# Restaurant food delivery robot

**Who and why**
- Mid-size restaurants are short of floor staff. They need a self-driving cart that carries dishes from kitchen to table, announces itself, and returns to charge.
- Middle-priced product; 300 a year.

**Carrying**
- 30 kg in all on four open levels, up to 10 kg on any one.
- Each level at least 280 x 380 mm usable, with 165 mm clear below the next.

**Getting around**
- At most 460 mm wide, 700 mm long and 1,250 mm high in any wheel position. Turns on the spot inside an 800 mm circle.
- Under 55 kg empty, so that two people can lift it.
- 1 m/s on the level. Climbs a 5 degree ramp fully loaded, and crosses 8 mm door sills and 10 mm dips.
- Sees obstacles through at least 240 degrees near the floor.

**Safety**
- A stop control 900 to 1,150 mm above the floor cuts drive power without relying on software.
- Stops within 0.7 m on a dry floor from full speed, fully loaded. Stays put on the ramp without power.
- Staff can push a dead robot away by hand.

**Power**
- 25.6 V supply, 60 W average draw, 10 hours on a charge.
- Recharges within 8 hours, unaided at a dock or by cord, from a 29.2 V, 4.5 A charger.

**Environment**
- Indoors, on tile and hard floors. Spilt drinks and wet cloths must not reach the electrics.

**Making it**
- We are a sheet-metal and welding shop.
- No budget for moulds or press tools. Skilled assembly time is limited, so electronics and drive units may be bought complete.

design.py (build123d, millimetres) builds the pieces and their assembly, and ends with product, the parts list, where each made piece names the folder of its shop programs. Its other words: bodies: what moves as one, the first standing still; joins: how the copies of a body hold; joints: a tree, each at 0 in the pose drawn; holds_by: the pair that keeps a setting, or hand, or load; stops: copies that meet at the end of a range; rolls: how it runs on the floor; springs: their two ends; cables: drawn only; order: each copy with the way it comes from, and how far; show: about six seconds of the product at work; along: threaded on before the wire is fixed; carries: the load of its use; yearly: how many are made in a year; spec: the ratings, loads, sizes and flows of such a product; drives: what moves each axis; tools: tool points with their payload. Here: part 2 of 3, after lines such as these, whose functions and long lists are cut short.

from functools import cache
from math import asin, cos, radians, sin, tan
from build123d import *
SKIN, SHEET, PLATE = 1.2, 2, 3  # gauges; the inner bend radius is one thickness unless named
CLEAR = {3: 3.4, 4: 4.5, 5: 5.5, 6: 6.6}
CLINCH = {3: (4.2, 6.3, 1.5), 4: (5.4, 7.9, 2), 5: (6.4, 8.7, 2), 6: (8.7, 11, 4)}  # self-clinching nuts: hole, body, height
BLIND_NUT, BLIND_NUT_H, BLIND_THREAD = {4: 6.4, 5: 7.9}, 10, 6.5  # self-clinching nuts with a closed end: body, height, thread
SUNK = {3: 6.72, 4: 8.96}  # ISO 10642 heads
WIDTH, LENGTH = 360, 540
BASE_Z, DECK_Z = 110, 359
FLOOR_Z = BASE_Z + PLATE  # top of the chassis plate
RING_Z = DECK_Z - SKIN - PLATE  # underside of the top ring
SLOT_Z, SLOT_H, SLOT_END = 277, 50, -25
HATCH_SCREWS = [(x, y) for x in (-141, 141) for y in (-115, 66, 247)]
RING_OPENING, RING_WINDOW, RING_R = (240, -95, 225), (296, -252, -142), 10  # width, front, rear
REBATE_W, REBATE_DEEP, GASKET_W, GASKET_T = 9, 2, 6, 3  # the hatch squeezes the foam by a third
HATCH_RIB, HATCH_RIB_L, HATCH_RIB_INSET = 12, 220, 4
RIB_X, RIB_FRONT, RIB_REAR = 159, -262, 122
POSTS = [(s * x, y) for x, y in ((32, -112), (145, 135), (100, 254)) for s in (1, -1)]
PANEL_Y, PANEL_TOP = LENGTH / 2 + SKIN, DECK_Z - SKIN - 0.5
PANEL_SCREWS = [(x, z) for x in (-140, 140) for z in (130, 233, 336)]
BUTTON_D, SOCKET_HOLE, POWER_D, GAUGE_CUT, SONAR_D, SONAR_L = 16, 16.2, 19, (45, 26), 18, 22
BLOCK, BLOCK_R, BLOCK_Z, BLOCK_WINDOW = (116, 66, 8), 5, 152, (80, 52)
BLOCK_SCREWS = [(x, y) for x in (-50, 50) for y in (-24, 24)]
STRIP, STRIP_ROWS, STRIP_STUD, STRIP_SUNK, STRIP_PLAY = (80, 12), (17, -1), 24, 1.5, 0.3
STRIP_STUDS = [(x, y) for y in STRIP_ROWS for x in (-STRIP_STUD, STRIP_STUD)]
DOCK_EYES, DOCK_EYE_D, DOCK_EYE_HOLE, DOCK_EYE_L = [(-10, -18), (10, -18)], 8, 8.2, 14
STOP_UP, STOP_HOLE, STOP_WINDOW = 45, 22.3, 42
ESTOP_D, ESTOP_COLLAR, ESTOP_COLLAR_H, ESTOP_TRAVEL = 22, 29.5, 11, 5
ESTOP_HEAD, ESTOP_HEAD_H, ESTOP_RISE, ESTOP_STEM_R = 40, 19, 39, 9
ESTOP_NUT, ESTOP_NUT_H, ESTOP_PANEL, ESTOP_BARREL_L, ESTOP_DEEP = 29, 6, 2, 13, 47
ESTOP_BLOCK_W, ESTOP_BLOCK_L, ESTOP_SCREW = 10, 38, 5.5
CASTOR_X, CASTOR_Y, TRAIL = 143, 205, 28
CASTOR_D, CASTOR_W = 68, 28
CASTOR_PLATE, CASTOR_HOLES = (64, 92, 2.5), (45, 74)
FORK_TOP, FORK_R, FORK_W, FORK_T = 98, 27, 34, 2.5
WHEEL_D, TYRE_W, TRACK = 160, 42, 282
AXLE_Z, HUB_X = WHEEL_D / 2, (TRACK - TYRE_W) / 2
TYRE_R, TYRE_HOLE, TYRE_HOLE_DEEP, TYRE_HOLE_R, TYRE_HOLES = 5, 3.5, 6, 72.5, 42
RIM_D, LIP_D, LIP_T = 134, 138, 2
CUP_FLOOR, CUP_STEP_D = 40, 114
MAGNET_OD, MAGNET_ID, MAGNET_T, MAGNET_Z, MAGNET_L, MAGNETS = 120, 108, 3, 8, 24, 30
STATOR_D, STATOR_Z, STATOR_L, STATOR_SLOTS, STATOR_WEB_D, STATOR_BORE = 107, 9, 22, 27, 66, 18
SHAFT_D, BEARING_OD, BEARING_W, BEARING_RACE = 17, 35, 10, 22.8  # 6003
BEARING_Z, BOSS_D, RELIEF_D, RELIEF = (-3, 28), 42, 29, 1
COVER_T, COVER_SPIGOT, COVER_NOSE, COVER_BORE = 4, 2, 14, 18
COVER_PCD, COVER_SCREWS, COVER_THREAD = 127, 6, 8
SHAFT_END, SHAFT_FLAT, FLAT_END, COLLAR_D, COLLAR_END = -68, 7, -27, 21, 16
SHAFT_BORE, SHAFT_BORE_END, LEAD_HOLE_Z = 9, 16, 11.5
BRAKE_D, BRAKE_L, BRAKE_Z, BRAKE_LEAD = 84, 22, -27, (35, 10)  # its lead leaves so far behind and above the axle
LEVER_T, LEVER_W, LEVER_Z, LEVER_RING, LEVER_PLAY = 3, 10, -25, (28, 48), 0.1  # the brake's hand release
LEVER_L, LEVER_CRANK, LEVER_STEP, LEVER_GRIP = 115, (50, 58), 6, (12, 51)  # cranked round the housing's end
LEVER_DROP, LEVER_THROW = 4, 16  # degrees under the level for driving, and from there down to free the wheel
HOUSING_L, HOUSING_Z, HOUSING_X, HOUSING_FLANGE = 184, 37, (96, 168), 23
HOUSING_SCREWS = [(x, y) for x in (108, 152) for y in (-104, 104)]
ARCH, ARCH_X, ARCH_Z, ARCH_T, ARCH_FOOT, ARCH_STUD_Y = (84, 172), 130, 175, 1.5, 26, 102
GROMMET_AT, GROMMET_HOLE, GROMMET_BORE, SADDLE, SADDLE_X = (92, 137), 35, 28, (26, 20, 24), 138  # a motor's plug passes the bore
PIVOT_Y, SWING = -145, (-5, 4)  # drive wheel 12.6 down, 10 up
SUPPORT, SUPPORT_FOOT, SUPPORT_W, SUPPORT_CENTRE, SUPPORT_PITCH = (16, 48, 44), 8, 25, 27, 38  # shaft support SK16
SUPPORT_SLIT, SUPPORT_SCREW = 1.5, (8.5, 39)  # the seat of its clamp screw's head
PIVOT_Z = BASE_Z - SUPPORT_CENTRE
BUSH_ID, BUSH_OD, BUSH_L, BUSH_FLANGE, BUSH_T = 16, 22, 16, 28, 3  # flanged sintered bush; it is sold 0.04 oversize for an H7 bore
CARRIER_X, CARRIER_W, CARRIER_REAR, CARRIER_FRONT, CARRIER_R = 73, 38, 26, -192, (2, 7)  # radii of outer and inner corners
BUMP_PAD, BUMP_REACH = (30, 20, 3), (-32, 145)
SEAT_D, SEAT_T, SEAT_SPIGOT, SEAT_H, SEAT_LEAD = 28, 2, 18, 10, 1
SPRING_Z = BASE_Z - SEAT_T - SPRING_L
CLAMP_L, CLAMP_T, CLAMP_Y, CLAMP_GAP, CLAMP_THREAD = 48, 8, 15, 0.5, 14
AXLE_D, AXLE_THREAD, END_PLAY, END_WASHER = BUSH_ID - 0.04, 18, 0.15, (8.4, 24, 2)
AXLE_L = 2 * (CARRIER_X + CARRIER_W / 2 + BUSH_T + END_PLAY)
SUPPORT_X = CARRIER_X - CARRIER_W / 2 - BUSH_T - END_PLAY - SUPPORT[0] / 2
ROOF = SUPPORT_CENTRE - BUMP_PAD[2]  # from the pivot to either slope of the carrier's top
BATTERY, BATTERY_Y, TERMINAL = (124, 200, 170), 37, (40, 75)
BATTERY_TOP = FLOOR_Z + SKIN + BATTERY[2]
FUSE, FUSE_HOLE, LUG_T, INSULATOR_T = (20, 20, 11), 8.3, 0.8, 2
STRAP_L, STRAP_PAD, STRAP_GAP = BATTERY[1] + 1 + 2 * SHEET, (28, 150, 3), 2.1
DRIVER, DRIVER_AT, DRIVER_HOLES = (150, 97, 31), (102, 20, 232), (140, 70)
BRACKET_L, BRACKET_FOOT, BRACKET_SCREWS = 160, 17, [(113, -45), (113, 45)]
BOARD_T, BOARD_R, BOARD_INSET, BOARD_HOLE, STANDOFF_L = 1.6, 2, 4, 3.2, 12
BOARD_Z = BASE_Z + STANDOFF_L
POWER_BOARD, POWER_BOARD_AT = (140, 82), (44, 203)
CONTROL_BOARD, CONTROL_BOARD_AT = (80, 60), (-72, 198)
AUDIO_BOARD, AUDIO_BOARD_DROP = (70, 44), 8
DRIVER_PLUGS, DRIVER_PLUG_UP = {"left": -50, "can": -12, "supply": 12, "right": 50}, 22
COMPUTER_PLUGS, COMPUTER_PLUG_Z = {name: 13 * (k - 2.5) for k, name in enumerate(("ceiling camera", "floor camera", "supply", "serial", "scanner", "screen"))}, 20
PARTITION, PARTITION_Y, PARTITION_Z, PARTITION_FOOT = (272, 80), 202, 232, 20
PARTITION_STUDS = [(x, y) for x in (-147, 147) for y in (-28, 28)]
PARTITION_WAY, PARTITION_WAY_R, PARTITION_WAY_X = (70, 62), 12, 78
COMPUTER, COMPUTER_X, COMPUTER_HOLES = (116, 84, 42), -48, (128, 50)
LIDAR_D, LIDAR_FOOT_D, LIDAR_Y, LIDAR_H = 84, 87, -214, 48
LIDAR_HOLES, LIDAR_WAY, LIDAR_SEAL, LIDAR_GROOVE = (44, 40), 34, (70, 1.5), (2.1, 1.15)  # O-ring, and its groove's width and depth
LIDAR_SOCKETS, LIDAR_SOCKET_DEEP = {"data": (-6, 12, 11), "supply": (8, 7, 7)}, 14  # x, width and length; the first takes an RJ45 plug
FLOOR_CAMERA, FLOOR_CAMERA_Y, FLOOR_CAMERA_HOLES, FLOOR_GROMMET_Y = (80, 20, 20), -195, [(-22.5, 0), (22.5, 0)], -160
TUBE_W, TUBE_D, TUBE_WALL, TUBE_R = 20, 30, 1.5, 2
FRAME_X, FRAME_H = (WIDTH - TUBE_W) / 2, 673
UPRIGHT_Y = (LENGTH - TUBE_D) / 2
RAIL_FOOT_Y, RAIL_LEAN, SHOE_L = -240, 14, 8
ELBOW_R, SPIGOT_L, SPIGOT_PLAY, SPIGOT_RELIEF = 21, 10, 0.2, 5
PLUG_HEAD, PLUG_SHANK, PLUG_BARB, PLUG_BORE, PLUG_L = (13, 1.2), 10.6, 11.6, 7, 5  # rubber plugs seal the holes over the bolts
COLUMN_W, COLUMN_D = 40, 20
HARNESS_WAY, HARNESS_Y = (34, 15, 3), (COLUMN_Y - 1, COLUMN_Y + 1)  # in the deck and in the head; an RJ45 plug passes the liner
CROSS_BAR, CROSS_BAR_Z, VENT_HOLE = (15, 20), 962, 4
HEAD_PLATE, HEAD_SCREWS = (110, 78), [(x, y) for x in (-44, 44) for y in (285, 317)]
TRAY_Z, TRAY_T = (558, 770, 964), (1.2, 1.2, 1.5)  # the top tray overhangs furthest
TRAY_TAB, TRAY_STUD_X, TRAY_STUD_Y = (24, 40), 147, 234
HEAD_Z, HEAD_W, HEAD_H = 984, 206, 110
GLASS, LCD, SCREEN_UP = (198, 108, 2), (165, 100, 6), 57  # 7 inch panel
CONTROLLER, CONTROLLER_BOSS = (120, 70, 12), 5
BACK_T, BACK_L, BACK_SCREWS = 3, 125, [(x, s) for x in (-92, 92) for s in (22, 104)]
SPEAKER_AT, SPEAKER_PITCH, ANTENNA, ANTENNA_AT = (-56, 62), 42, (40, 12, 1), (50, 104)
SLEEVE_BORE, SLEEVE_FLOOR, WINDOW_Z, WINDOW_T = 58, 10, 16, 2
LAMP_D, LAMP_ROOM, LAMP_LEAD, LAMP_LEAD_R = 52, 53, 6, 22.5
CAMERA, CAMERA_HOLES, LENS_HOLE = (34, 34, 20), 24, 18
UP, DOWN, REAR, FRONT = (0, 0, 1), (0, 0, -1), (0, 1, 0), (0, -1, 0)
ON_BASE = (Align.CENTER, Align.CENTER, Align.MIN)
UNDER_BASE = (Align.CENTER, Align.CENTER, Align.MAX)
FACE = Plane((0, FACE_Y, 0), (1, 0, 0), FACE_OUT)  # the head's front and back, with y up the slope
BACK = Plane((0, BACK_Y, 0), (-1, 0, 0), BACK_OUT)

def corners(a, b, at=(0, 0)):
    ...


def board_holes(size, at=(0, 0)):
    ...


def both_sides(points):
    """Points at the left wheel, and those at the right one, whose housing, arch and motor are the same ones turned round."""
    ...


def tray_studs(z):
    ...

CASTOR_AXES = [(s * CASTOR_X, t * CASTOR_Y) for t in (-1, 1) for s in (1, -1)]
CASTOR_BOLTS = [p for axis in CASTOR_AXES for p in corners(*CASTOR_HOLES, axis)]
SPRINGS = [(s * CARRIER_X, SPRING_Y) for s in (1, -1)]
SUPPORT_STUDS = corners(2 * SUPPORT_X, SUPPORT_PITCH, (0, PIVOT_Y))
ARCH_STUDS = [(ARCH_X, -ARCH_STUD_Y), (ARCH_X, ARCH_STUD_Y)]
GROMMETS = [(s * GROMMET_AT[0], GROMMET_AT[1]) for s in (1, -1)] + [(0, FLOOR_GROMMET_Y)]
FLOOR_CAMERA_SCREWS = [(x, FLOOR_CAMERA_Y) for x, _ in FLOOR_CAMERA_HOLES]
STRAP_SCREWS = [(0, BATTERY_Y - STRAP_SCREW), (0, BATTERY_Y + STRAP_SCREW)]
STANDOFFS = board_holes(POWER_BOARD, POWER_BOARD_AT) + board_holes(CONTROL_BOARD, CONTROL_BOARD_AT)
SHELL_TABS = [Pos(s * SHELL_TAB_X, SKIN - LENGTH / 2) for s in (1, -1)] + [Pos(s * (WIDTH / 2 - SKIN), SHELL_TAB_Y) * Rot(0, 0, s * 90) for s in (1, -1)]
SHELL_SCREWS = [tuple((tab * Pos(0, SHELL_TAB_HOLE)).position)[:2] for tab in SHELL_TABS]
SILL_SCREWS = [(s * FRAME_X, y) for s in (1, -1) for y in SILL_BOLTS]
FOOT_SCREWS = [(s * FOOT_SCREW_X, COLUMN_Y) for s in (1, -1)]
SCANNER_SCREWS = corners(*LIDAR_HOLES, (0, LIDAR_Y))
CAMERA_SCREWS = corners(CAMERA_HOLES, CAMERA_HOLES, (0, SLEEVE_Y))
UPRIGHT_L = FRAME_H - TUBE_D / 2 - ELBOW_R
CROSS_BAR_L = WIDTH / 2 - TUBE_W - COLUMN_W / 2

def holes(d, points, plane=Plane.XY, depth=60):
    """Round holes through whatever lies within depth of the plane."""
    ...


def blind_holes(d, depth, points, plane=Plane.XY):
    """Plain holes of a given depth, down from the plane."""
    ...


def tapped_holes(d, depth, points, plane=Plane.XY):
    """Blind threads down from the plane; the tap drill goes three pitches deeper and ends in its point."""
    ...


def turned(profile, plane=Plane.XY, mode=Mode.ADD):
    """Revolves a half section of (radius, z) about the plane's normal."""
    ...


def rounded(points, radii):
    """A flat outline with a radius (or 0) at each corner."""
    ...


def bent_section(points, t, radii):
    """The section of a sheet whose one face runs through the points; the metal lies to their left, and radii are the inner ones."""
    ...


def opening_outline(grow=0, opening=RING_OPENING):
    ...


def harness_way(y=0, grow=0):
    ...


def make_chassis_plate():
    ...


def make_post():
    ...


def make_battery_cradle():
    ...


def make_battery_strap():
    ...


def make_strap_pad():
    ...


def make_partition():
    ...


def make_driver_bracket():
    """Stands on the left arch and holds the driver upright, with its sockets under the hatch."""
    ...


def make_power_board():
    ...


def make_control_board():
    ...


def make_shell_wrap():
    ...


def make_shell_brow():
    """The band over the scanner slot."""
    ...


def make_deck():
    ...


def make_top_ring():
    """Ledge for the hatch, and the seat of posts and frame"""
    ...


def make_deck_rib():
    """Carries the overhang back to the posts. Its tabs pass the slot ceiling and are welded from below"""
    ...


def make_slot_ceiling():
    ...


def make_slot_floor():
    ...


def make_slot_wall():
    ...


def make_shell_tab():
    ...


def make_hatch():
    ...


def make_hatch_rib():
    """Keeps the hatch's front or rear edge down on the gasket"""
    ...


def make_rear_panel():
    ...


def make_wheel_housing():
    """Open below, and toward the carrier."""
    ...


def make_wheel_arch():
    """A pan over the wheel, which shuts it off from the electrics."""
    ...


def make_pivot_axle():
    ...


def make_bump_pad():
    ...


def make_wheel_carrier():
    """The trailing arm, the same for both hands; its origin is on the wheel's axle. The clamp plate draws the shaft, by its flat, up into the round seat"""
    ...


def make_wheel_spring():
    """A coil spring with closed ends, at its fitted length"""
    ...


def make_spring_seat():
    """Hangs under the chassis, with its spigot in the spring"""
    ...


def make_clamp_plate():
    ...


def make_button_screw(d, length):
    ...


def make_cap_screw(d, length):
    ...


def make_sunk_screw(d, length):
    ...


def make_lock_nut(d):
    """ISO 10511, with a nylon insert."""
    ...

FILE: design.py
@cache
def make_clinch_nut(d):
    hole, body, high = CLINCH[d]
    with BuildPart() as nut:
        turned([(d / 2, -0.9), (hole / 2, -0.9), (hole / 2, 0), (body / 2, 0), (body / 2, high), (d / 2, high)])
    return nut.part


@cache
def make_blind_nut(d=4):
    r, hole, body = d / 2, CLINCH[d][0] / 2, BLIND_NUT[d] / 2
    with BuildPart() as nut:
        turned([(r, -0.9), (hole, -0.9), (hole, 0), (body, 0), (body, BLIND_NUT_H), (0, BLIND_NUT_H), (0, BLIND_THREAD), (r, BLIND_THREAD)])
    return nut.part


@cache
def make_clinch_stud(length, d=4):
    """Its flush head is left off"""
    with BuildPart() as stud:
        turned([(0, 0), (d / 2, 0), (d / 2, length - 0.12 * d), (0.39 * d, length), (0, length)])
    return stud.part


@cache
def make_standoff():
    with BuildPart() as standoff:
        Cylinder(CLINCH[3][0] / 2, STANDOFF_L, align=ON_BASE)
        Hole(1.5)
    return standoff.part


@cache
def make_ring(bore, outside, width):
    """A washer, or a bearing's ring without balls and seals"""
    with BuildPart() as ring:
        Cylinder(outside / 2, width, align=ON_BASE)
        Hole(bore / 2)
    return ring.part


@cache
def make_pivot_bush():
    with BuildPart() as bush:
        turned([(BUSH_ID / 2, BUSH_T), (BUSH_FLANGE / 2, BUSH_T), (BUSH_FLANGE / 2, 0), (BUSH_OD / 2, 0), (BUSH_OD / 2, BUSH_T - BUSH_L + 0.4), (BUSH_OD / 2 - 0.4, BUSH_T - BUSH_L), (BUSH_ID / 2, BUSH_T - BUSH_L)])
    return bush.part


@cache
def make_grommet():
    bore, r = GROMMET_BORE / 2, GROMMET_HOLE / 2
    with BuildPart() as grommet:
        turned([(bore, -2), (r - 0.5, -2), (r + 0.8, 0), (r, 0), (r, PLATE), (r + 3, PLATE), (r + 3, PLATE + 2), (bore, PLATE + 2)])
    return grommet.part


@cache
def make_sill_plug():
    """Its head lies on z = 0, and its hollow shank is squeezed in the sill's top wall."""
    head, high, r, barb, bore = PLUG_HEAD[0] / 2, PLUG_HEAD[1], PLUG_SHANK / 2, PLUG_BARB / 2, PLUG_BORE / 2
    with BuildPart() as plug:
        turned([(0, high), (r, high), (head, high / 3), (head, 0), (r, 0), (r, -TUBE_WALL), (barb, -TUBE_WALL), (r - 1, -PLUG_L), (bore, -PLUG_L), (bore, 0), (0, 0)])
    return plug.part


def make_scanner_seal():
    bore, cord = LIDAR_SEAL
    with BuildPart() as seal:
        Torus((bore + cord) / 2, cord / 2)
    return seal.part


def make_hatch_gasket():
    """Foam strip laid round the opening, drawn as one closed ring"""
    with BuildPart() as gasket:
        extrude(opening_outline((REBATE_W + GASKET_W) / 2), GASKET_T)
        extrude(opening_outline((REBATE_W - GASKET_W) / 2), GASKET_T, mode=Mode.SUBTRACT)
    return gasket.part


def make_liner(opening, depth):
    """Grommet strip laid round an opening, drawn as one closed ring"""
    with BuildPart() as liner:
        for grow, amount, mode in ((2, 1, Mode.ADD), (-0.05, -depth, Mode.ADD), (-0.5, depth, Mode.SUBTRACT)):
            extrude(Face(opening.wire().offset_2d(grow)), amount, UP, both=mode == Mode.SUBTRACT, mode=mode)
    return liner.part


@cache
def make_harness_liner():
    return make_liner(harness_way(), 4)


def make_partition_liner():
    return make_liner(RectangleRounded(*PARTITION_WAY, PARTITION_WAY_R), 4)


@cache
def make_cable_saddle():
    w, l, h = SADDLE
    with BuildPart() as saddle:
        Box(w, l, SHEET, align=ON_BASE)
        with BuildSketch(Plane.XZ):
            with Locations((0, h / 2)):
                RectangleRounded(w, h, 4)
                RectangleRounded(w - 2 * SHEET, h - 2 * SHEET, 2, mode=Mode.SUBTRACT)
            with Locations((0, h)):
                Rectangle(1, 3 * SHEET, mode=Mode.SUBTRACT)
        extrude(amount=2.5, both=True)
    return saddle.part


@cache
def make_ring_terminal(d):
    """The barrel points along +y."""
    with BuildPart() as terminal:
        with BuildSketch():
            Circle(d)
            Rectangle(5, 10, align=(Align.CENTER, Align.MIN))
            Circle(d / 2 + 0.15, mode=Mode.SUBTRACT)
        extrude(amount=LUG_T)
        with Locations(Pos(0, 9, 3) * Rot(-90, 0, 0)):
            Cylinder(3, 11, align=ON_BASE)
    return terminal.part


# Bought units

@cache
def make_castor_plate():
    with BuildPart() as plate:
        with BuildSketch(Plane.XY.offset(BASE_Z)):
            RectangleRounded(*CASTOR_PLATE[:2], 6)
        extrude(amount=-CASTOR_PLATE[2])
        with Locations((0, 0, FORK_TOP + 0.2)):
            Cylinder(FORK_R - 2, BASE_Z - FORK_TOP - 1, align=ON_BASE)  # ball race
        with Locations((0, 0, FORK_TOP - FORK_T - 0.2)):
            Cylinder(6, 4, align=ON_BASE)  # king pin
            Cylinder(11, 3, align=UNDER_BASE)
        holes(CLEAR[6], corners(*CASTOR_HOLES), Plane.XY.offset(BASE_Z))
    return plate.part


@cache
def make_castor_fork():
    """The wheel trails toward +y."""
    axle, heel = CASTOR_D / 2, TRAIL + 8
    with BuildPart() as fork:
        for inset, top, mode in ((0, FORK_TOP, Mode.ADD), (FORK_T, FORK_TOP - FORK_T, Mode.SUBTRACT)):
            r, leg = FORK_R - inset, FORK_W / 2 - inset
            with BuildSketch():
                Circle(r)
                Polygon((r, 0), (leg, TRAIL - 7), (leg, heel + inset), (-leg, heel + inset), (-leg, TRAIL - 7), (-r, 0), align=None)
            extrude(amount=top, mode=mode)
        with BuildSketch(Plane.YZ):
            with BuildLine():
                Polyline((-FORK_R - 1, 82), (-FORK_R - 1, FORK_TOP), (heel, FORK_TOP), (heel, axle))
                ThreePointArc((heel, axle), (TRAIL, axle - 8), (TRAIL - 7, axle - 4))
                RadiusArc((TRAIL - 7, axle - 4), (-FORK_R - 1, 82), 110)
            make_face()
        extrude(amount=FORK_R + 1, both=True, mode=Mode.INTERSECT)
        holes(12.2, [(0, 0)], Plane.XY.offset(FORK_TOP), 2 * FORK_T)
        with Locations(Pos(0, TRAIL, axle) * Rot(0, 90, 0)):
            Cylinder(4, FORK_W)  # axle, riveted at both ends
            with Locations((0, 0, FORK_W / 2 + 1), (0, 0, -FORK_W / 2 - 1)):
                Cylinder(5, 2)
    return fork.part


@cache
def make_castor_wheel():
    with BuildPart() as wheel:
        Cylinder(CASTOR_D / 2, CASTOR_W)
        fillet(wheel.edges().filter_by(GeomType.CIRCLE), 9)
        Cylinder(9, FORK_W - 2 * FORK_T - 0.6)
        Hole(4.05)
    return wheel.part


def cover_screws():
    return [(COVER_PCD / 2 * cos(radians(360 * k / COVER_SCREWS)), COVER_PCD / 2 * sin(radians(360 * k / COVER_SCREWS))) for k in range(COVER_SCREWS)]


@cache
def make_rotor_cup():
    rim, lip, bore, seat, c = RIM_D / 2, LIP_D / 2, MAGNET_OD / 2, BEARING_OD / 2, 0.5
    top, ledge, mouth, bottom = TYRE_W + LIP_T, MAGNET_Z + MAGNET_L, BEARING_Z[1], BEARING_Z[1] + BEARING_W
    with BuildPart() as cup:
        turned([(0, top), (lip - c, top), (lip, top - c), (lip, TYRE_W), (rim, TYRE_W), (rim, 0), (bore, 0), (bore, ledge), (CUP_STEP_D / 2, ledge), (CUP_STEP_D / 2, CUP_FLOOR),
                (BOSS_D / 2, CUP_FLOOR), (BOSS_D / 2, mouth), (seat, mouth), (seat, bottom), (RELIEF_D / 2, bottom), (RELIEF_D / 2, bottom + RELIEF), (0, bottom + RELIEF)])
        tapped_holes(3, COVER_THREAD, cover_screws(), -Plane.XY)
    return cup.part


@cache
def make_hub_cover():
    """Its nose carries the brake's disc"""
    lip, spigot, boss, seat, c = LIP_D / 2, MAGNET_OD / 2, BOSS_D / 2, BEARING_OD / 2, 0.5
    bottom, mouth = BEARING_Z[0], BEARING_Z[0] + BEARING_W
    with BuildPart() as cover:
        turned([(COVER_BORE / 2, -COVER_NOSE), (boss, -COVER_NOSE), (boss, -COVER_T), (lip - c, -COVER_T), (lip, c - COVER_T), (lip, 0), (spigot, 0), (spigot, COVER_SPIGOT),
                (boss, COVER_SPIGOT), (boss, mouth), (seat, mouth), (seat, bottom), (RELIEF_D / 2, bottom), (RELIEF_D / 2, bottom - RELIEF), (COVER_BORE / 2, bottom - RELIEF)])
        with Locations(*[Pos(x, y, -COVER_T) * Rot(180, 0, 0) for x, y in cover_screws()]):
            CounterSinkHole(CLEAR[3] / 2, SUNK[3] / 2, counter_sink_angle=90)
    return cover.part


@cache
def make_hub_shaft():
    """Hollow for the cable, with a flat for the clamp"""
    r, bore, stator, c = SHAFT_D / 2, SHAFT_BORE / 2, STATOR_BORE / 2, 0.5
    collar, shoulder, end = BEARING_Z[0] + BEARING_W, BEARING_Z[1], BEARING_Z[1] + BEARING_W
    with BuildPart() as shaft:
        turned([(bore + c, SHAFT_END), (r - c, SHAFT_END), (r, SHAFT_END + c), (r, collar), (COLLAR_D / 2, collar), (COLLAR_D / 2, COLLAR_END), (stator, COLLAR_END), (stator, shoulder),
                (r, shoulder), (r, end), (0, end), (0, SHAFT_BORE_END), (bore, SHAFT_BORE_END), (bore, SHAFT_END + c)])
        with Locations((0, -SHAFT_FLAT, FLAT_END)):
            Box(COLLAR_D, COLLAR_D, -SHAFT_END, align=(Align.CENTER, Align.MAX, Align.MAX), mode=Mode.SUBTRACT)
        blind_holes(SHAFT_BORE - 1, COLLAR_D / 2, [(0, LEAD_HOLE_Z)], Plane.XZ.offset(COLLAR_D / 2))
    return shaft.part


@cache
def make_wheel_brake():
    """Keyed on the shaft. Its springs clamp a disc on the cover's nose until its coil is fed; disc, springs and key are left off"""
    r, room, top, deep = BRAKE_D / 2, BOSS_D / 2 + 0.5, BRAKE_Z + BRAKE_L, -COVER_NOSE - 1
    with BuildPart() as brake:
        turned([(SHAFT_D / 2, BRAKE_Z), (r - 1, BRAKE_Z), (r, BRAKE_Z + 1), (r, top), (room, top), (room, deep), (SHAFT_D / 2, deep)])
        with BuildSketch(Plane.XY.offset(LEVER_Z - LEVER_PLAY)):  # room for the lever, whose swing ends at the window's sides
            Circle(LEVER_RING[1] / 2 + 0.5)
            with Locations(*[Rot(0, 0, k * LEVER_THROW / 2) for k in (-1, 0, 1)]):
                Rectangle(BRAKE_D, LEVER_W, align=(Align.MIN, Align.CENTER))
            Circle(LEVER_RING[0] / 2 - LEVER_PLAY / 2, mode=Mode.SUBTRACT)
        extrude(amount=LEVER_T + 2 * LEVER_PLAY, mode=Mode.SUBTRACT)
    return brake.part


@cache
def make_brake_lever():
    """Pushed down, its cam ring lifts the brake's armature, latches, and opens a switch in the stop circuit; cams, detents and switch are left off"""
    (bore, ring), (d, long), inner = LEVER_RING, LEVER_GRIP, LEVER_Z - LEVER_STEP
    with BuildPart() as lever:
        with BuildSketch(Plane.XY.offset(LEVER_Z)):
            Circle(ring / 2)
            Circle(bore / 2, mode=Mode.SUBTRACT)
        extrude(amount=LEVER_T)
        arm = [((bore + ring) / 4, LEVER_Z), (LEVER_CRANK[0], LEVER_Z), (LEVER_CRANK[1], inner), (LEVER_L, inner)]
        extrude(Plane.XZ * bent_section(arm, LEVER_T, [LEVER_T] * 2), LEVER_W / 2, both=True)
        with Locations((LEVER_L, 0, inner)):
            Cylinder(d / 2, long, align=ON_BASE)
        fillet(lever.edges().group_by(Axis.Z)[-1], d / 4)
    return lever.part


@cache
def make_tyre():
    with BuildPart() as tyre:
        Cylinder(WHEEL_D / 2, TYRE_W, align=ON_BASE)
        fillet(tyre.edges().filter_by(GeomType.CIRCLE), TYRE_R)
        Hole(RIM_D / 2)
        with Locations((0, 0, 0), (0, 0, TYRE_W)):
            with PolarLocations(TYRE_HOLE_R, TYRE_HOLES):
                Cylinder(TYRE_HOLE / 2, 2 * TYRE_HOLE_DEEP, mode=Mode.SUBTRACT)
    return tyre.part


@cache
def make_stator():
    """Laminated teeth on a pressed web, with the windings' ends at both sides. The Hall sensors in its slots and the encoder, timed by the motor's maker, are left off"""
    with BuildPart() as stator:
        with BuildSketch(Plane.XY.offset(STATOR_Z)):
            Circle(STATOR_D / 2)
            Circle(STATOR_WEB_D / 2, mode=Mode.SUBTRACT)
            with PolarLocations(STATOR_D / 2, STATOR_SLOTS):
                Rectangle(4, 2, mode=Mode.SUBTRACT)
        extrude(amount=STATOR_L)
        with Locations((0, 0, STATOR_Z + STATOR_L / 2)):
            with PolarLocations((STATOR_D + STATOR_WEB_D) / 4, STATOR_SLOTS):
                Box(14, 7, STATOR_L + 8)
        turned([(STATOR_BORE / 2, COLLAR_END), (STATOR_WEB_D / 2 + 1, COLLAR_END), (STATOR_WEB_D / 2 + 1, COLLAR_END + 3), (15, COLLAR_END + 3), (14, BEARING_Z[1] - 1), (STATOR_BORE / 2, BEARING_Z[1] - 1)])
    return stator.part


@cache
def make_magnet_ring():
    with BuildPart() as ring:
        with BuildSketch(Plane.XY.offset(MAGNET_Z)):
            Circle(MAGNET_OD / 2)
            Circle(MAGNET_ID / 2, mode=Mode.SUBTRACT)
            with PolarLocations(MAGNET_ID / 2, MAGNETS):
                Rectangle(2 * MAGNET_T, 0.8, mode=Mode.SUBTRACT)
        extrude(amount=MAGNET_L)
    return ring.part


@cache
def make_axle_support():
    """Its foot lies on z = 0."""
    w, l, h = SUPPORT
    seat, screw = SUPPORT_SCREW[0], [(0, SUPPORT_SCREW[1])]
    with BuildPart() as support:
        Box(w, l, SUPPORT_FOOT, align=ON_BASE)
        Box(w, SUPPORT_W, h, align=ON_BASE)
        holes(AXLE_D, [(0, SUPPORT_CENTRE)], Plane.YZ)
        with Locations((0, 0, SUPPORT_CENTRE)):
            Box(w, SUPPORT_SLIT, h, align=ON_BASE, mode=Mode.SUBTRACT)
        holes(4, screw, Plane.XZ)
        blind_holes(CLEAR[4], SUPPORT_W, screw, Plane.XZ)
        blind_holes(7.5, SUPPORT_W, screw, Plane.XZ.offset(-seat))
        holes(CLEAR[5], [(0, -SUPPORT_PITCH / 2), (0, SUPPORT_PITCH / 2)])
    return support.part


def make_battery():
    with BuildPart() as battery:
        Box(*BATTERY, align=ON_BASE)
        fillet(battery.edges(), 4)
        terminals = [(s * TERMINAL[0], TERMINAL[1]) for s in (1, -1)]
        with Locations(*[(*p, BATTERY[2]) for p in terminals]):
            Cylinder(8, 3, align=ON_BASE)
        blind_holes(6, 12, terminals, Plane.XY.offset(BATTERY[2] + 3))
    return battery.part


def make_terminal_fuse():
    with BuildPart() as fuse:
        Box(*FUSE, align=ON_BASE)
        fillet(fuse.edges().filter_by(Axis.Z), 2)
        Hole(FUSE_HOLE / 2)
    return fuse.part


def make_fuse_insulator():
    """Keeps the terminal's screw off the lug, so that the current has no way but through the fuse."""
    r = FUSE_HOLE / 2 - 0.15
    with BuildPart() as insulator:
        turned([(3.1, -FUSE[2]), (r, -FUSE[2]), (r, 0), (7.5, 0), (7.5, INSULATOR_T), (3.1, INSULATOR_T)])
    return insulator.part


def make_fuse_cap():
    """Covers fuse, lug and the live screw; the lug's barrel leaves toward +y."""
    w, skirt, high = FUSE[0], 6, 10
    with BuildPart() as cap:
        with BuildSketch(Plane.XY.offset(-skirt)):
            RectangleRounded(w + 3, w + 3, 3.5)
        extrude(amount=skirt + high)
        with BuildSketch(Plane.XY.offset(-skirt)):
            RectangleRounded(w - 0.2, w - 0.2, 2)
        extrude(amount=skirt + high - 1.5, mode=Mode.SUBTRACT)
        with Locations((0, w / 2)):
            Box(7, 6, 14, mode=Mode.SUBTRACT)
    return cap.part


def make_motor_driver():
    """Its sockets face +y: a motor at each side, supply and CAN between."""
    w, l, h = DRIVER
    with BuildPart() as driver:
        Box(w, l, PLATE, align=ON_BASE)
        Box(w - 22, l - 12, h, align=ON_BASE)
        with Locations((0, -8, h)):
            with GridLocations(8, 0, 14, 1):
                Box(4, l - 40, 10, mode=Mode.SUBTRACT)
        with Locations(*[(x, l / 2 - 6, DRIVER_PLUG_UP) for x in DRIVER_PLUGS.values()]):
            Box(22, 12, 12)
        holes(CLEAR[4], corners(*DRIVER_HOLES))
    return driver.part


def make_computer():
    """Fanless, with its sockets at the +x end."""
    w, l, h = COMPUTER
    with BuildPart() as computer:
        Box(w + 22, l - 10, SHEET, align=ON_BASE)
        Box(w, l, h, align=ON_BASE)
        with Locations((0, 0, h)):
            with GridLocations(0, 7, 1, 11):
                Box(w, 4, 12, mode=Mode.SUBTRACT)
        with Locations(*[(w / 2, y, COMPUTER_PLUG_Z) for y in COMPUTER_PLUGS.values()]):
            Box(4, 11, 10, mode=Mode.SUBTRACT)
        holes(CLEAR[4], corners(*COMPUTER_HOLES))
    return computer.part


def make_scanner():
    """Its sockets are sunk in the foot, inside the groove for the O-ring: it slides in bare, and is plugged from below once it is screwed down."""
    r, foot, seal, (wide, deep) = LIDAR_D / 2, LIDAR_FOOT_D / 2, LIDAR_SEAL[0] / 2, LIDAR_GROOVE
    with BuildPart() as scanner:
        turned([(0, 0), (seal, 0), (seal, deep), (seal + wide, deep), (seal + wide, 0), (foot, 0), (foot, 1.5), (r, 1.5), (r, 12), (r - 0.5, 12.5), (r - 0.5, 38), (r, 38.5),
                (r, LIDAR_H - 1), (r - 1, LIDAR_H), (0, LIDAR_H)])
        blind_holes(3, 8, corners(*LIDAR_HOLES), -Plane.XY)
        for x, w, l in LIDAR_SOCKETS.values():
            with Locations((x, 0)):
                Box(w, l, LIDAR_SOCKET_DEEP, align=ON_BASE, mode=Mode.SUBTRACT)
    return scanner.part


def make_floor_camera():
    """Hangs under z = 0 and looks toward -y, for feet, bags and steps down."""
    w, l, h = FLOOR_CAMERA
    with BuildPart() as camera:
        Box(w, l, h, align=UNDER_BASE)
        fillet(camera.edges().filter_by(Axis.Y), 4)
        blind_holes(8, 1, [(x, -h / 2) for x in (-25, 0, 25)], Plane.XZ.offset(l / 2))
        blind_holes(4, 7, FLOOR_CAMERA_HOLES)
    return camera.part


def make_touch_screen():
    """The cover glass is taped to the hood; panel, controller and four bosses lie behind it."""
    back = LCD[2] + CONTROLLER[2]
    bosses = board_holes(AUDIO_BOARD, (0, -AUDIO_BOARD_DROP))
    with BuildPart() as screen:
        with BuildSketch():
            RectangleRounded(*GLASS[:2], 3)
        extrude(amount=GLASS[2])
        Box(*LCD, align=UNDER_BASE)
        Box(*CONTROLLER[:2], back, align=UNDER_BASE)
        with Locations(*[(*p, -back) for p in bosses]):
            Cylinder(3, CONTROLLER_BOSS, align=UNDER_BASE)
        blind_holes(3, 7, [(x, -y) for x, y in bosses], Plane((0, 0, -back - CONTROLLER_BOSS), (1, 0, 0), DOWN))
    return screen.part


def make_camera():
    with BuildPart() as camera:
        Box(*CAMERA, align=UNDER_BASE)
        fillet(camera.edges().filter_by(Axis.Z), 3)
        Cylinder(LENS_HOLE / 2 - 1, SKIN + WINDOW_Z - 0.3, align=ON_BASE)  # reaches the window, so that the lamp can't glare in it
        holes(CLEAR[3], corners(CAMERA_HOLES, CAMERA_HOLES))
    return camera.part


def make_camera_lamp():
    with BuildPart() as lamp:
        Cylinder(LAMP_D / 2, BOARD_T, align=ON_BASE)
        Hole(LENS_HOLE / 2)
        with PolarLocations((LAMP_D + LENS_HOLE) / 4, 12):
            Cylinder(2, 5, align=ON_BASE)
    return lamp.part


def make_speaker():
    """Its flange lies on z = 0 and the sound goes to +z."""
    with BuildPart() as speaker:
        with BuildSketch():
            RectangleRounded(52, 52, 5)
        extrude(amount=-SHEET)
        turned([(0, -2), (23.5, -2), (14, -18), (20, -18), (20, -32), (0, -32)])
        turned([(0, 0), (22, 0), (8, -12), (0, -10)], mode=Mode.SUBTRACT)
        holes(CLEAR[3], corners(SPEAKER_PITCH, SPEAKER_PITCH))
    return speaker.part


@cache
def make_antenna():
    with BuildPart() as antenna:
        Box(*ANTENNA, align=UNDER_BASE)
    return antenna.part


@cache
def make_push_button(d):
    """The head seats on z = 0."""
    r = d / 2
    with BuildPart() as button:
        turned([(0, 1.8), (r - 2.3, 1.8), (r - 2.3, 1), (r - 1.5, 1), (r - 1.5, 1.5), (r + 0.7, 1.5), (r + 1.5, 0.7), (r + 1.5, 0), (r, 0), (r, -16), (r - 1, -16), (r - 1, -30), (0, -30)])
        with Locations((-4, 0, -30), (4, 0, -30)):
            Box(0.5, 2.8, 7, align=UNDER_BASE)
    return button.part


def make_emergency_stop_body():
    with BuildPart() as body:
        Cylinder(ESTOP_COLLAR / 2, ESTOP_COLLAR_H, align=ON_BASE)
        fillet(body.edges().group_by(Axis.Z)[-1], 1.2)
        Cylinder(ESTOP_D / 2, ESTOP_BARREL_L, align=UNDER_BASE)
        blind_holes(2 * ESTOP_STEM_R + 0.3, ESTOP_TRAVEL + 1, [(0, 0)], Plane.XY.offset(ESTOP_COLLAR_H))  # the head's stem slides here
    return body.part


def make_emergency_stop_head():
    with BuildPart() as head:
        with Locations((0, 0, ESTOP_RISE)):
            Cylinder(ESTOP_HEAD / 2, ESTOP_HEAD_H, align=UNDER_BASE)
        fillet(head.edges().group_by(Axis.Z)[-1], ESTOP_HEAD_H / 2)
        fillet(head.edges().group_by(Axis.Z)[0], 1.5)
        with Locations((0, 0, ESTOP_COLLAR_H - 0.8)):
            Cylinder(ESTOP_STEM_R, ESTOP_HEAD_H, align=ON_BASE)
    return head.part


def make_emergency_stop_nut():
    with BuildPart() as nut:
        with BuildSketch(Plane.XY.offset(-ESTOP_PANEL)):
            Circle(ESTOP_NUT / 2)
            with PolarLocations(ESTOP_NUT / 2, 12):
                Circle(ESTOP_NUT / 20, mode=Mode.SUBTRACT)
            Circle(ESTOP_D / 2, mode=Mode.SUBTRACT)
        extrude(amount=-ESTOP_NUT_H)
    return nut.part


def make_emergency_stop_contacts():
    """A coupling on the barrel's end, and two blocks with sunk terminal screws."""
    with BuildPart() as contacts:
        with BuildSketch(Plane.XY.offset(-ESTOP_BARREL_L)):
            RectangleRounded(ESTOP_COLLAR, ESTOP_COLLAR, 2)
        extrude(amount=-6)
        with Locations((0, 0, -ESTOP_DEEP)):
            with GridLocations(ESTOP_BLOCK_W, 0, 2, 1):
                Box(ESTOP_BLOCK_W - 0.3, ESTOP_BLOCK_L, ESTOP_DEEP - ESTOP_BARREL_L - 6, align=ON_BASE)
            with GridLocations(ESTOP_BLOCK_W, ESTOP_BLOCK_L, 2, 2), Locations((0, 0, 8)):
                Box(4.5, 12, 4.5, mode=Mode.SUBTRACT)
            with GridLocations(ESTOP_BLOCK_W, ESTOP_BLOCK_L - 10, 2, 2):
                Cylinder(ESTOP_SCREW / 2 + 0.5, 6, mode=Mode.SUBTRACT)
                with Locations((0, 0, 1)):
                    Cylinder(ESTOP_SCREW / 2, 2.4, align=ON_BASE)
                    Box(ESTOP_SCREW, 1, 1.6, mode=Mode.SUBTRACT)
    return contacts.part


def make_charge_socket():
    """Its flange lies behind the panel, on z = 0."""
    with BuildPart() as socket:
        turned([(0, 3), (6.4, 3), (6.4, 11.5), (8, 11.5), (8, 0), (9.5, 0), (9.5, -2.5), (8, -2.5), (8, -7.5), (0, -7.5)])
        with Locations((-3.8, 0, -1), (3.8, 0, -1)):
            Cylinder(1, 22)
    return socket.part


def make_charge_gauge():
    """Snaps into its cut-out by a barb at each end."""
    w, h = GAUGE_CUT[0] - 0.2, GAUGE_CUT[1] - 0.2
    with BuildPart() as gauge:
        Box(w + 3, h + 3, 2, align=ON_BASE)
        Box(w, h, 19, align=UNDER_BASE)
        for s in (1, -1):
            with BuildSketch(Plane.XZ):
                Polygon((s * w / 2, -SKIN), (s * (w / 2 + 0.6), -SKIN), (s * w / 2, -9), align=None)
            extrude(amount=4, both=True)
        with Locations((w / 2 - 2, 0, -1), (2 - w / 2, 0, -1)):
            Box(2, h, 18, align=UNDER_BASE, mode=Mode.SUBTRACT)
    return gauge.part


@cache
def make_dock_sensor():
    r = DOCK_EYE_D / 2
    with BuildPart() as sensor:
        turned([(0, 2), (r - 1, 1.6), (r + 1.5, 1), (r + 1.5, 0), (r, 0), (r, -DOCK_EYE_L), (0, -DOCK_EYE_L)])
    return sensor.part


def make_rear_sonar():
    r = SONAR_D / 2
    with BuildPart() as sonar:
        turned([(0, 1.5), (r - 2, 1.5), (r - 2, 2), (r + 1, 2), (r + 2, 1), (r + 2, 0), (r, 0), (r, -SONAR_L), (0, -SONAR_L)])
    return sonar.part


# What the trays carry

def make_round_plate():
    with BuildPart() as plate:
        turned([(0, 0), (68, 0), (82, 8), (105, 12), (105, 15), (81, 11), (67, 4), (0, 4)])
    return plate.part


def make_steak():
    with BuildPart() as steak:
        extrude(rounded([(-64, -20), (10, -32), (64, -16), (56, 26), (20, 40), (-8, 10), (-60, 10)], [10, 40, 14, 16, 14, 20, 8]), 20)
        fillet(steak.faces().sort_by(Axis.Z)[-1].edges(), 4)
    return steak.part


def make_square_plate():
    with BuildPart() as plate:
        extrude(rounded(corners(140, 140)[:2] + corners(140, 140)[:1:-1], [0] * 4), 12, taper=-65)
        with BuildSketch(Plane.XY.offset(4)):
            Rectangle(140, 140)
        extrude(amount=8, taper=-65, mode=Mode.SUBTRACT)
    return plate.part


def make_slices():
    with BuildPart() as slices:
        with Locations(*[Pos(0, 10 * k, 25) * Rot(80, 0, 0) for k in range(-5, 6)]):
            Cylinder(27, 8.5)
        with Locations(Pos(0, 0, 25) * Rot(90, 0, 0)):
            Cylinder(22, 100)
        split(bisect_by=Plane.XY)
    return slices.part


def make_basket():
    rim, high, base = 128, 72, 82
    with BuildPart() as basket:
        Cylinder(base, 5, align=ON_BASE)
        with Locations((0, 0, high)):
            Torus(rim, 7)
        with BuildSketch(Plane.XZ) as rib:
            with BuildLine():
                CenterArc((base - 10, 57), 57, -90, 105)
                CenterArc((base - 10, 57), 53, -90, 105)
                for turn in (-90, 15):
                    PolarLine(Vector(base - 10, 57) + Vector(53, 0).rotate(Axis.Z, turn), 4, turn)
            make_face()
        wire = extrude(amount=2, both=True, mode=Mode.PRIVATE)
        with PolarLocations(0, 26):
            add(wire)
    return basket.part


def make_fruit():
    with BuildPart() as fruit:
        for x, y, z, r in ((-12, -44, 36, 42), (-44, 20, 36, 42), (32, 14, 36, 42), (-20, -2, 104, 43), (-68, -26, 82, 31), (36, -42, 80, 31)):
            with Locations(Pos(x, y, z) * Rot(0, 0, 90)):
                Sphere(r)
        for y, lean in ((4, 56), (28, 36)):
            with Locations(Pos(66, y, 84) * Rot(0, lean, 0)):
                Cylinder(16, 90)
                with Locations((0, 0, 42)):
                    Sphere(17)
        split(bisect_by=Plane.XY)
    return fruit.part


# Where the copies stand

def facing(way, points, level):
    """Places whose z points one way along an axis; level is their coordinate on it."""
    return [Location(Plane((a, b, level) if way[2] else (a, level, b), (1, 0, 0), way)) for a, b in points]


def within(frames, places):
    return [frame * place for frame in frames for place in places]


def level(points, z=0, flipped=False):
    return facing(DOWN if flipped else UP, points, z)


SIDES = [Rot(0, 0, 0), Rot(0, 0, 180)]  # left, right
HUBS = within(SIDES, [Location(Plane((HUB_X, 0, AXLE_Z), REAR, (1, 0, 0)))])
HAND_SIGNS = (1, -1)
CARRIERS = [Pos(s * CARRIER_X, 0, AXLE_Z) for s in HAND_SIGNS]
PIVOTS = [Pos(s * CARRIER_X, PIVOT_Y, PIVOT_Z) for s in HAND_SIGNS]
ACROSS = [Rot(0, s * 90, 0) for s in HAND_SIGNS]  # turn z outward
AXLE_ENDS = within([Pos(0, PIVOT_Y, PIVOT_Z)], [turn * Pos(0, 0, AXLE_L / 2) for turn in ACROSS])
SUPPORTS = level([(s * SUPPORT_X, PIVOT_Y) for s in HAND_SIGNS], BASE_Z, True)

UPRIGHT_DRIVER = Location(Plane(DRIVER_AT, FRONT, (-1, 0, 0)))
CASTORS = [Pos(x, y) * Rot(0, 0, 180 * (y < 0)) for x, y in CASTOR_AXES]
PANEL = Location(Plane((0, PANEL_Y, 0), (-1, 0, 0), REAR))
CONTACTS = PANEL * Pos(0, BLOCK_Z)
HEAD = Pos(0, 0, HEAD_Z)
SCREEN = HEAD * FACE.location * Pos(0, SCREEN_UP)
HEAD_BACK = HEAD * BACK.location
STOP_SEAT = HEAD_BACK * Pos(0, STOP_UP)
ROOF_Z = HEAD_Z + HEAD_H
AUDIO = SCREEN * Pos(0, -AUDIO_BOARD_DROP, -LCD[2] - CONTROLLER[2] - CONTROLLER_BOSS) * Rot(0, 180, 0)
TRAY_STUDS = [(x, y, z) for z in TRAY_Z for x, y in tray_studs(z)]
TRAY_FLOORS = {z: z + t for z, t in zip(TRAY_Z, TRAY_T)}
LOWER_FLOOR, MIDDLE_FLOOR, TOP_FLOOR = TRAY_FLOORS.values()
TERMINALS = [(s * TERMINAL[0], BATTERY_Y + TERMINAL[1]) for s in (1, -1)]  # plus, minus
TERMINAL_Z = BATTERY_TOP + 3
PLUS, MINUS = Pos(*TERMINALS[0], TERMINAL_Z + FUSE[2]), Pos(*TERMINALS[1], TERMINAL_Z)  # where the lugs lie
FRAME_SIDES = (FRAME_X, -FRAME_X)
VIEW = Rot(0, 0, 35)


def rearward(drop):
    """Both hubs, turned so that their x points to the rear and so many degrees down; a motor is ordered with its lever left or right."""
    return [HUBS[0] * Rot(0, 0, -drop), HUBS[1] * Rot(0, 0, 180 + drop)]


AT = {
    "Castor nut": level(CASTOR_BOLTS, FLOOR_Z),
    "Castor screw": level(CASTOR_BOLTS, BASE_Z - CASTOR_PLATE[2], True),
    "Castor plate": CASTORS,
    "Castor fork": CASTORS,
    "Castor wheel": within(CASTORS, [Pos(0, TRAIL, CASTOR_D / 2) * Rot(0, 90, 0)]),
    "Board standoff": level(STANDOFFS, BASE_Z),
    "Board screw": level(STANDOFFS, BOARD_Z + BOARD_T),
    "Partition stud": level([(x, PARTITION_Y + y) for x, y in PARTITION_STUDS], BASE_Z),
    "Partition nut": level([(x, PARTITION_Y + y) for x, y in PARTITION_STUDS], FLOOR_Z + SHEET),
    "Computer screw": level(corners(*COMPUTER_HOLES, (COMPUTER_X, PARTITION_Y)), PARTITION_Z + SHEET),
    "Grommet": level(GROMMETS, BASE_Z),
    "Post": level(POSTS, FLOOR_Z),
    "Post foot screw": level(POSTS, BASE_Z, True),
    "Post top screw": level(POSTS, RING_Z + PLATE),
    "Strap screw": level(STRAP_SCREWS, FLOOR_Z + SKIN + SHEET),
    "Strap nut": level(STRAP_SCREWS, BASE_Z, True),
    "Housing nut": level(both_sides(HOUSING_SCREWS), FLOOR_Z),
    "Driver nut": within([UPRIGHT_DRIVER], level(corners(*DRIVER_HOLES), -SHEET, True)),
    "Bracket nut": level(both_sides(BRACKET_SCREWS), ARCH_Z - ARCH_T, True),  # both arches are made alike
    "Computer nut": level(corners(*COMPUTER_HOLES, (COMPUTER_X, PARTITION_Y)), PARTITION_Z - SHEET, True),
    "Shell nut": level(SHELL_SCREWS, FLOOR_Z + PLATE),
    "Hatch nut": level(HATCH_SCREWS, RING_Z, True),
    "Foot nut": level(FOOT_SCREWS, RING_Z, True),
    "Harness liner": level([(0, HARNESS_Y[0])], RING_Z, True) + level([(0, HARNESS_Y[1])], HEAD_Z + SHEET),
    "Driver screw": within([UPRIGHT_DRIVER], level(corners(*DRIVER_HOLES), PLATE)),
    "Bracket screw": level(BRACKET_SCREWS, ARCH_Z + SHEET),
    "Scanner screw": level(SCANNER_SCREWS, SLOT_Z - SKIN, True),
    "Floor camera screw": level(FLOOR_CAMERA_SCREWS, FLOOR_Z),
    "Wheel housing": within(SIDES, [Pos(0, 0, HOUSING_Z)]),
    "Housing screw": level(both_sides(HOUSING_SCREWS), BASE_Z - SHEET, True),
    "Wheel arch": within(SIDES, [Pos(ARCH_X, 0, FLOOR_Z)]),
    "Arch stud": level(both_sides(ARCH_STUDS), BASE_Z),
    "Arch nut": level(both_sides(ARCH_STUDS), FLOOR_Z + ARCH_T),
    "Axle support": SUPPORTS,
    "Support screw": within(SUPPORTS, facing(REAR, [(0, SUPPORT_SCREW[1])], SUPPORT_SCREW[0])),
    "Support stud": level(SUPPORT_STUDS, FLOOR_Z, True),
    "Support nut": level(SUPPORT_STUDS, BASE_Z - SUPPORT_FOOT, True),
    "Axle washer": AXLE_ENDS,
    "Axle screw": within(AXLE_ENDS, [Pos(0, 0, END_WASHER[2])]),
    "Wheel carrier": CARRIERS,
    "Pivot bush": within(PIVOTS, [turn * Pos(0, 0, CARRIER_W / 2) for turn in ACROSS]),
    "Bump pad": within(PIVOTS, [Rot(-swing, 0, 0) * Pos(0, reach, ROOF) for swing, reach in zip(SWING, BUMP_REACH)]),
    "Wheel spring": level(SPRINGS, SPRING_Z),
    "Spring seat": level(SPRINGS, BASE_Z, True),
    "Seat screw": level(SPRINGS, BASE_Z - SEAT_H, True),
    "Seat nut": level(SPRINGS, FLOOR_Z),
    "Clamp plate": within(CARRIERS, [Pos(0, 0, -SHAFT_FLAT)]),
    "Clamp screw": within(CARRIERS, level([(0, -CLAMP_Y), (0, CLAMP_Y)], -SHAFT_FLAT - CLAMP_T, True)),
    **{name: HUBS for name in ("Hub shaft", "Stator", "Rotor cup", "Magnet ring", "Hub cover", "Tyre")},
    "Wheel brake": rearward(LEVER_DROP + LEVER_THROW / 2),
    "Brake lever": rearward(LEVER_DROP),
    "Bearing inner ring": within(HUBS, [Pos(0, 0, z) for z in BEARING_Z]),
    "Bearing outer ring": within(HUBS, [Pos(0, 0, z) for z in BEARING_Z]),
    "Cover screw": within(HUBS, level(cover_screws(), -COVER_T, True)),
    "Deck rib": [Location(Plane((x - SHEET / 2, 0, SLOT_Z + SLOT_H + SKIN), REAR, (1, 0, 0))) for x in (RIB_X, -RIB_X)],
    "Shell tab": [Pos(0, 0, FLOOR_Z) * tab for tab in SHELL_TABS],
    "Shell screw": level(SHELL_SCREWS, BASE_Z, True),
    "Sill nut": level(SILL_SCREWS, RING_Z, True),
    "Sill screw": level(SILL_SCREWS, DECK_Z + TUBE_WALL),
    "Sill plug": level(SILL_SCREWS, DECK_Z + TUBE_D),
    "Hatch screw": level(HATCH_SCREWS, DECK_Z),
    "Hatch rib": [Pos(0, y + s * HATCH_RIB_INSET, DECK_Z - SKIN) * Rot(0, 0, 180 * (s > 0)) for y, s in zip(RING_OPENING[1:], (1, -1))],
    "Panel nut": facing(FRONT, PANEL_SCREWS, LENGTH / 2 - SKIN),
    "Panel screw": facing(REAR, PANEL_SCREWS, PANEL_Y),
    "Block nut": within([CONTACTS], level(BLOCK_SCREWS, -SKIN, True)),
    "Block screw": within([CONTACTS], level(BLOCK_SCREWS, BLOCK[2])),
    "Charging strip": within([CONTACTS], level([(0, y) for y in STRIP_ROWS], BLOCK[2] - STRIP_SUNK)),
    "Strip stud": within([CONTACTS], level(STRIP_STUDS, BLOCK[2] - STRIP_SUNK + PLATE, True)),
    "Strip nut": within([CONTACTS], level(STRIP_STUDS, 0, True)),
    "Strip lug": within([CONTACTS], [Pos(STRIP_STUD, y, -3.2) * Rot(0, 0, 90) * Rot(0, 180, 0) for y in STRIP_ROWS]),
    "Lug nut": within([CONTACTS], level([(STRIP_STUD, y) for y in STRIP_ROWS], -4, True)),
    "Dock sensor": within([CONTACTS], level(DOCK_EYES, BLOCK[2])),
    "Dock sensor nut": within([CONTACTS], level(DOCK_EYES, 0, True)),
    "Rail": [Pos(x, 0, DECK_Z) for x in FRAME_SIDES],
    "Rail shoe": [Pos(x, RAIL_FOOT_Y, DECK_Z) * Rot(-RAIL_LEAN, 0, 0) for x in FRAME_SIDES],
    "Elbow": [Pos(x, UPRIGHT_Y - ELBOW_R, DECK_Z + UPRIGHT_L) for x in FRAME_SIDES],
    "Upright": [Pos(x, UPRIGHT_Y, DECK_Z) for x in FRAME_SIDES],
    "Sill": [Pos(x, 0, DECK_Z + TUBE_D / 2) for x in FRAME_SIDES],
    "Cross bar": [Pos(s * (COLUMN_W + CROSS_BAR_L) / 2, (LENGTH - CROSS_BAR[0]) / 2, CROSS_BAR_Z) for s in (1, -1)],
    "Foot screw": level(FOOT_SCREWS, DECK_Z + SHEET),
    "Tray tab": [Pos(x / TRAY_STUD_X * (WIDTH / 2 - TUBE_W), y, z) * Rot(0, 0, 180 * (x < 0)) for x, y, z in TRAY_STUDS],
    "Tray stud": [Pos(x, y, TRAY_FLOORS[z]) * Rot(180, 0, 0) for x, y, z in TRAY_STUDS],
    "Tray nut": [Pos(x, y, z - PLATE) * Rot(180, 0, 0) for x, y, z in TRAY_STUDS],
    "Head nut": level(HEAD_SCREWS, HEAD_Z + SHEET),
    "Head screw": level(HEAD_SCREWS, HEAD_Z - PLATE, True),
    "Back nut": within([HEAD_BACK], level(BACK_SCREWS, -SKIN, True)),
    "Back screw": within([HEAD_BACK], level(BACK_SCREWS, BACK_T)),
    "Speaker screw": within([HEAD_BACK], level(corners(SPEAKER_PITCH, SPEAKER_PITCH, SPEAKER_AT), BACK_T)),
    "Speaker nut": within([HEAD_BACK], level(corners(SPEAKER_PITCH, SPEAKER_PITCH, SPEAKER_AT), -SHEET, True)),
    "Antenna": within([HEAD_BACK], level([(s * ANTENNA_AT[0], ANTENNA_AT[1]) for s in (1, -1)])),
    "Audio screw": within([AUDIO], level(board_holes(AUDIO_BOARD), BOARD_T)),
    "Camera screw": level(CAMERA_SCREWS, ROOF_Z - SKIN - CAMERA[2], True),
}

if __name__ == "__main__":
    assembly = Compound(children=[
        Pos(0, 0, BASE_Z) * make_chassis_plate(),  # Chassis plate-1
        *[at * make_clinch_nut(6) for at in AT["Castor nut"]],  # Castor nut
        *[at * make_standoff() for at in AT["Board standoff"]],  # Board standoff
        *[at * make_clinch_stud(12) for at in AT["Partition stud"]],  # Partition stud
        *[at * make_grommet() for at in AT["Grommet"]],  # Grommet
        *[at * make_castor_plate() for at in AT["Castor plate"]],  # Castor plate
        *[at * make_castor_fork() for at in AT["Castor fork"]],  # Castor fork
        *[at * make_castor_wheel() for at in AT["Castor wheel"]],  # Castor wheel
        *[at * make_button_screw(6, 12) for at in AT["Castor screw"]],  # Castor screw
        *[at * make_wheel_housing() for at in AT["Wheel housing"]],  # Wheel housing
        *[at * make_button_screw(5, 8) for at in AT["Housing screw"]],  # Housing screw
        *[at * make_clinch_nut(5) for at in AT["Housing nut"]],  # Housing nut
        *[at * make_wheel_arch() for at in AT["Wheel arch"]],  # Wheel arch
        *[at * make_clinch_stud(12) for at in AT["Arch stud"]],  # Arch stud
        *[at * make_lock_nut(4) for at in AT["Arch nut"]],  # Arch nut
        Pos(SADDLE_X, 0, ARCH_Z) * make_cable_saddle(),  # Cable saddle-1
        *[at * make_axle_support() for at in AT["Axle support"]],  # Axle support
        *[at * make_cap_screw(4, 20) for at in AT["Support screw"]],  # Support screw
        *[at * make_clinch_stud(20, 5) for at in AT["Support stud"]],  # Support stud
        *[at * make_lock_nut(5) for at in AT["Support nut"]],  # Support nut
        Pos(-AXLE_L / 2, PIVOT_Y, PIVOT_Z) * Rot(0, 90, 0) * make_pivot_axle(),  # Pivot axle-1
        *[at * make_ring(*END_WASHER) for at in AT["Axle washer"]],  # Axle washer
        *[at * make_button_screw(8, 16) for at in AT["Axle screw"]],  # Axle screw
        *[at * make_wheel_carrier() for at in AT["Wheel carrier"]],  # Wheel carrier
        *[at * make_pivot_bush() for at in AT["Pivot bush"]],  # Pivot bush
        *[at * make_bump_pad() for at in AT["Bump pad"]],  # Bump pad
        *[at * make_wheel_spring() for at in AT["Wheel spring"]],  # Wheel spring
        *[at * make_spring_seat() for at in AT["Spring seat"]],  # Spring seat
        *[at * make_button_screw(4, 16) for at in AT["Seat screw"]],  # Seat screw
        *[at * make_clinch_nut(4) for at in AT["Seat nut"]],  # Seat nut
        *[at * make_clamp_plate() for at in AT["Clamp plate"]],  # Clamp plate
        *[at * make_cap_screw(6, 20) for at in AT["Clamp screw"]],  # Clamp screw
        *[at * make_hub_shaft() for at in AT["Hub shaft"]],  # Hub shaft
        *[at * make_stator() for at in AT["Stator"]],  # Stator
        *[at * make_wheel_brake() for at in AT["Wheel brake"]],  # Wheel brake
        *[at * make_brake_lever() for at in AT["Brake lever"]],  # Brake lever
        *[at * make_ring(SHAFT_D, BEARING_RACE, BEARING_W) for at in AT["Bearing inner ring"]],  # Bearing inner ring
        *[at * make_ring(BEARING_RACE + 0.1, BEARING_OD, BEARING_W) for at in AT["Bearing outer ring"]],  # Bearing outer ring
        *[at * make_rotor_cup() for at in AT["Rotor cup"]],  # Rotor cup
        *[at * make_magnet_ring() for at in AT["Magnet ring"]],  # Magnet ring
        *[at * make_hub_cover() for at in AT["Hub cover"]],  # Hub cover
        *[at * make_sunk_screw(3, 10) for at in AT["Cover screw"]],  # Cover screw
        *[at * make_tyre() for at in AT["Tyre"]],  # Tyre
        *[at * make_post() for at in AT["Post"]],  # Post
        *[at * make_button_screw(6, 16) for at in AT["Post foot screw"]],  # Post foot screw
        *[at * make_sunk_screw(4, 12) for at in AT["Post top screw"]],  # Post top screw
        Pos(0, BATTERY_Y, FLOOR_Z) * make_battery_cradle(),  # Battery cradle-1
        Pos(0, BATTERY_Y, FLOOR_Z + SKIN) * make_battery(),  # Battery-1
        Pos(0, BATTERY_Y, FLOOR_Z + SKIN) * make_battery_strap(),  # Battery strap-1
        Pos(0, BATTERY_Y, BATTERY_TOP + STRAP_GAP - STRAP_PAD[2]) * make_strap_pad(),  # Strap pad-1
        *[at * make_button_screw(4, 10) for at in AT["Strap screw"]],  # Strap screw
        *[at * make_clinch_nut(4) for at in AT["Strap nut"]],  # Strap nut
        Pos(*TERMINALS[0], TERMINAL_Z) * make_terminal_fuse(),  # Battery fuse-1
        PLUS * make_ring_terminal(8),  # Plus lug-1
        PLUS * Pos(0, 0, LUG_T) * make_fuse_insulator(),  # Fuse insulator-1
        PLUS * Pos(0, 0, LUG_T + INSULATOR_T) * make_button_screw(6, 20),  # Plus screw-1
        PLUS * make_fuse_cap(),  # Fuse cap-1
        MINUS * make_ring_terminal(6),  # Minus lug-1
        MINUS * Pos(0, 0, LUG_T) * make_button_screw(6, 10),  # Minus screw-1
        Pos(0, 0, ARCH_Z) * make_driver_bracket(),  # Driver bracket-1
        UPRIGHT_DRIVER * make_motor_driver(),  # Motor driver-1
        *[at * make_button_screw(4, 8) for at in AT["Driver screw"]],  # Driver screw
        *[at * make_clinch_nut(4) for at in AT["Driver nut"]],  # Driver nut
        Pos(*POWER_BOARD_AT, BOARD_Z) * make_power_board(),  # Power board-1
        Pos(*CONTROL_BOARD_AT, BOARD_Z) * make_control_board(),  # Control board-1
        *[at * make_button_screw(3, 6) for at in AT["Board screw"]],  # Board screw
        Pos(0, PARTITION_Y, FLOOR_Z) * make_partition(),  # Partition-1
        Pos(PARTITION_WAY_X, PARTITION_Y, PARTITION_Z) * make_partition_liner(),  # Partition liner-1
        *[at * make_lock_nut(4) for at in AT["Partition nut"]],  # Partition nut
        Pos(COMPUTER_X, PARTITION_Y, PARTITION_Z) * make_computer(),  # Computer-1
        *[at * make_button_screw(4, 8) for at in AT["Computer screw"]],  # Computer screw
        *[at * make_clinch_nut(4) for at in AT["Computer nut"]],  # Computer nut
        *[at * make_button_screw(4, 8) for at in AT["Bracket screw"]],  # Bracket screw
        *[at * make_blind_nut() for at in AT["Bracket nut"]],  # Bracket nut
        Pos(0, LIDAR_Y, SLOT_Z) * make_scanner(),  # Laser scanner-1
        Pos(0, LIDAR_Y, SLOT_Z + LIDAR_GROOVE[1] / 2) * make_scanner_seal(),  # Scanner seal-1
        *[at * make_button_screw(3, 8) for at in AT["Scanner screw"]],  # Scanner screw
        Pos(0, FLOOR_CAMERA_Y, BASE_Z) * make_floor_camera(),  # Floor camera-1
        *[at * make_button_screw(4, 8) for at in AT["Floor camera screw"]],  # Floor camera screw
        Pos(0, 0, BASE_Z) * make_shell_wrap(),  # Shell wrap-1
        Pos(0, 0, SLOT_Z + SLOT_H) * make_shell_brow(),  # Shell brow-1
        Pos(0, 0, DECK_Z - SKIN) * make_deck(),  # Deck-1
        Pos(0, 0, RING_Z) * make_top_ring(),  # Top ring-1
        *[at * make_deck_rib() for at in AT["Deck rib"]],  # Deck rib
        Pos(0, 0, SLOT_Z + SLOT_H) * make_slot_ceiling(),  # Slot ceiling-1
        Pos(0, 0, SLOT_Z) * make_slot_wall(),  # Slot wall-1
        Pos(0, 0, SLOT_Z - SKIN) * make_slot_floor(),  # Slot floor-1
        *[at * make_shell_tab() for at in AT["Shell tab"]],  # Shell tab
        *[at * make_button_screw(4, 10) for at in AT["Shell screw"]],  # Shell screw
        *[at * make_clinch_nut(4) for at in AT["Shell nut"]],  # Shell nut
        *[at * make_blind_nut(5) for at in AT["Sill nut"]],  # Sill nut
        *[at * make_clinch_nut(4) for at in AT["Panel nut"]],  # Panel nut
        Pos(0, 0, DECK_Z - SKIN) * make_hatch(),  # Hatch-1
        *[at * make_hatch_rib() for at in AT["Hatch rib"]],  # Hatch rib
        Pos(0, 0, RING_Z + PLATE - REBATE_DEEP) * make_hatch_gasket(),  # Hatch gasket-1
        *[at * make_button_screw(4, 8) for at in AT["Hatch screw"]],  # Hatch screw
        *[at * make_blind_nut() for at in AT["Hatch nut"]],  # Hatch nut
        PANEL * make_rear_panel(),  # Rear panel-1
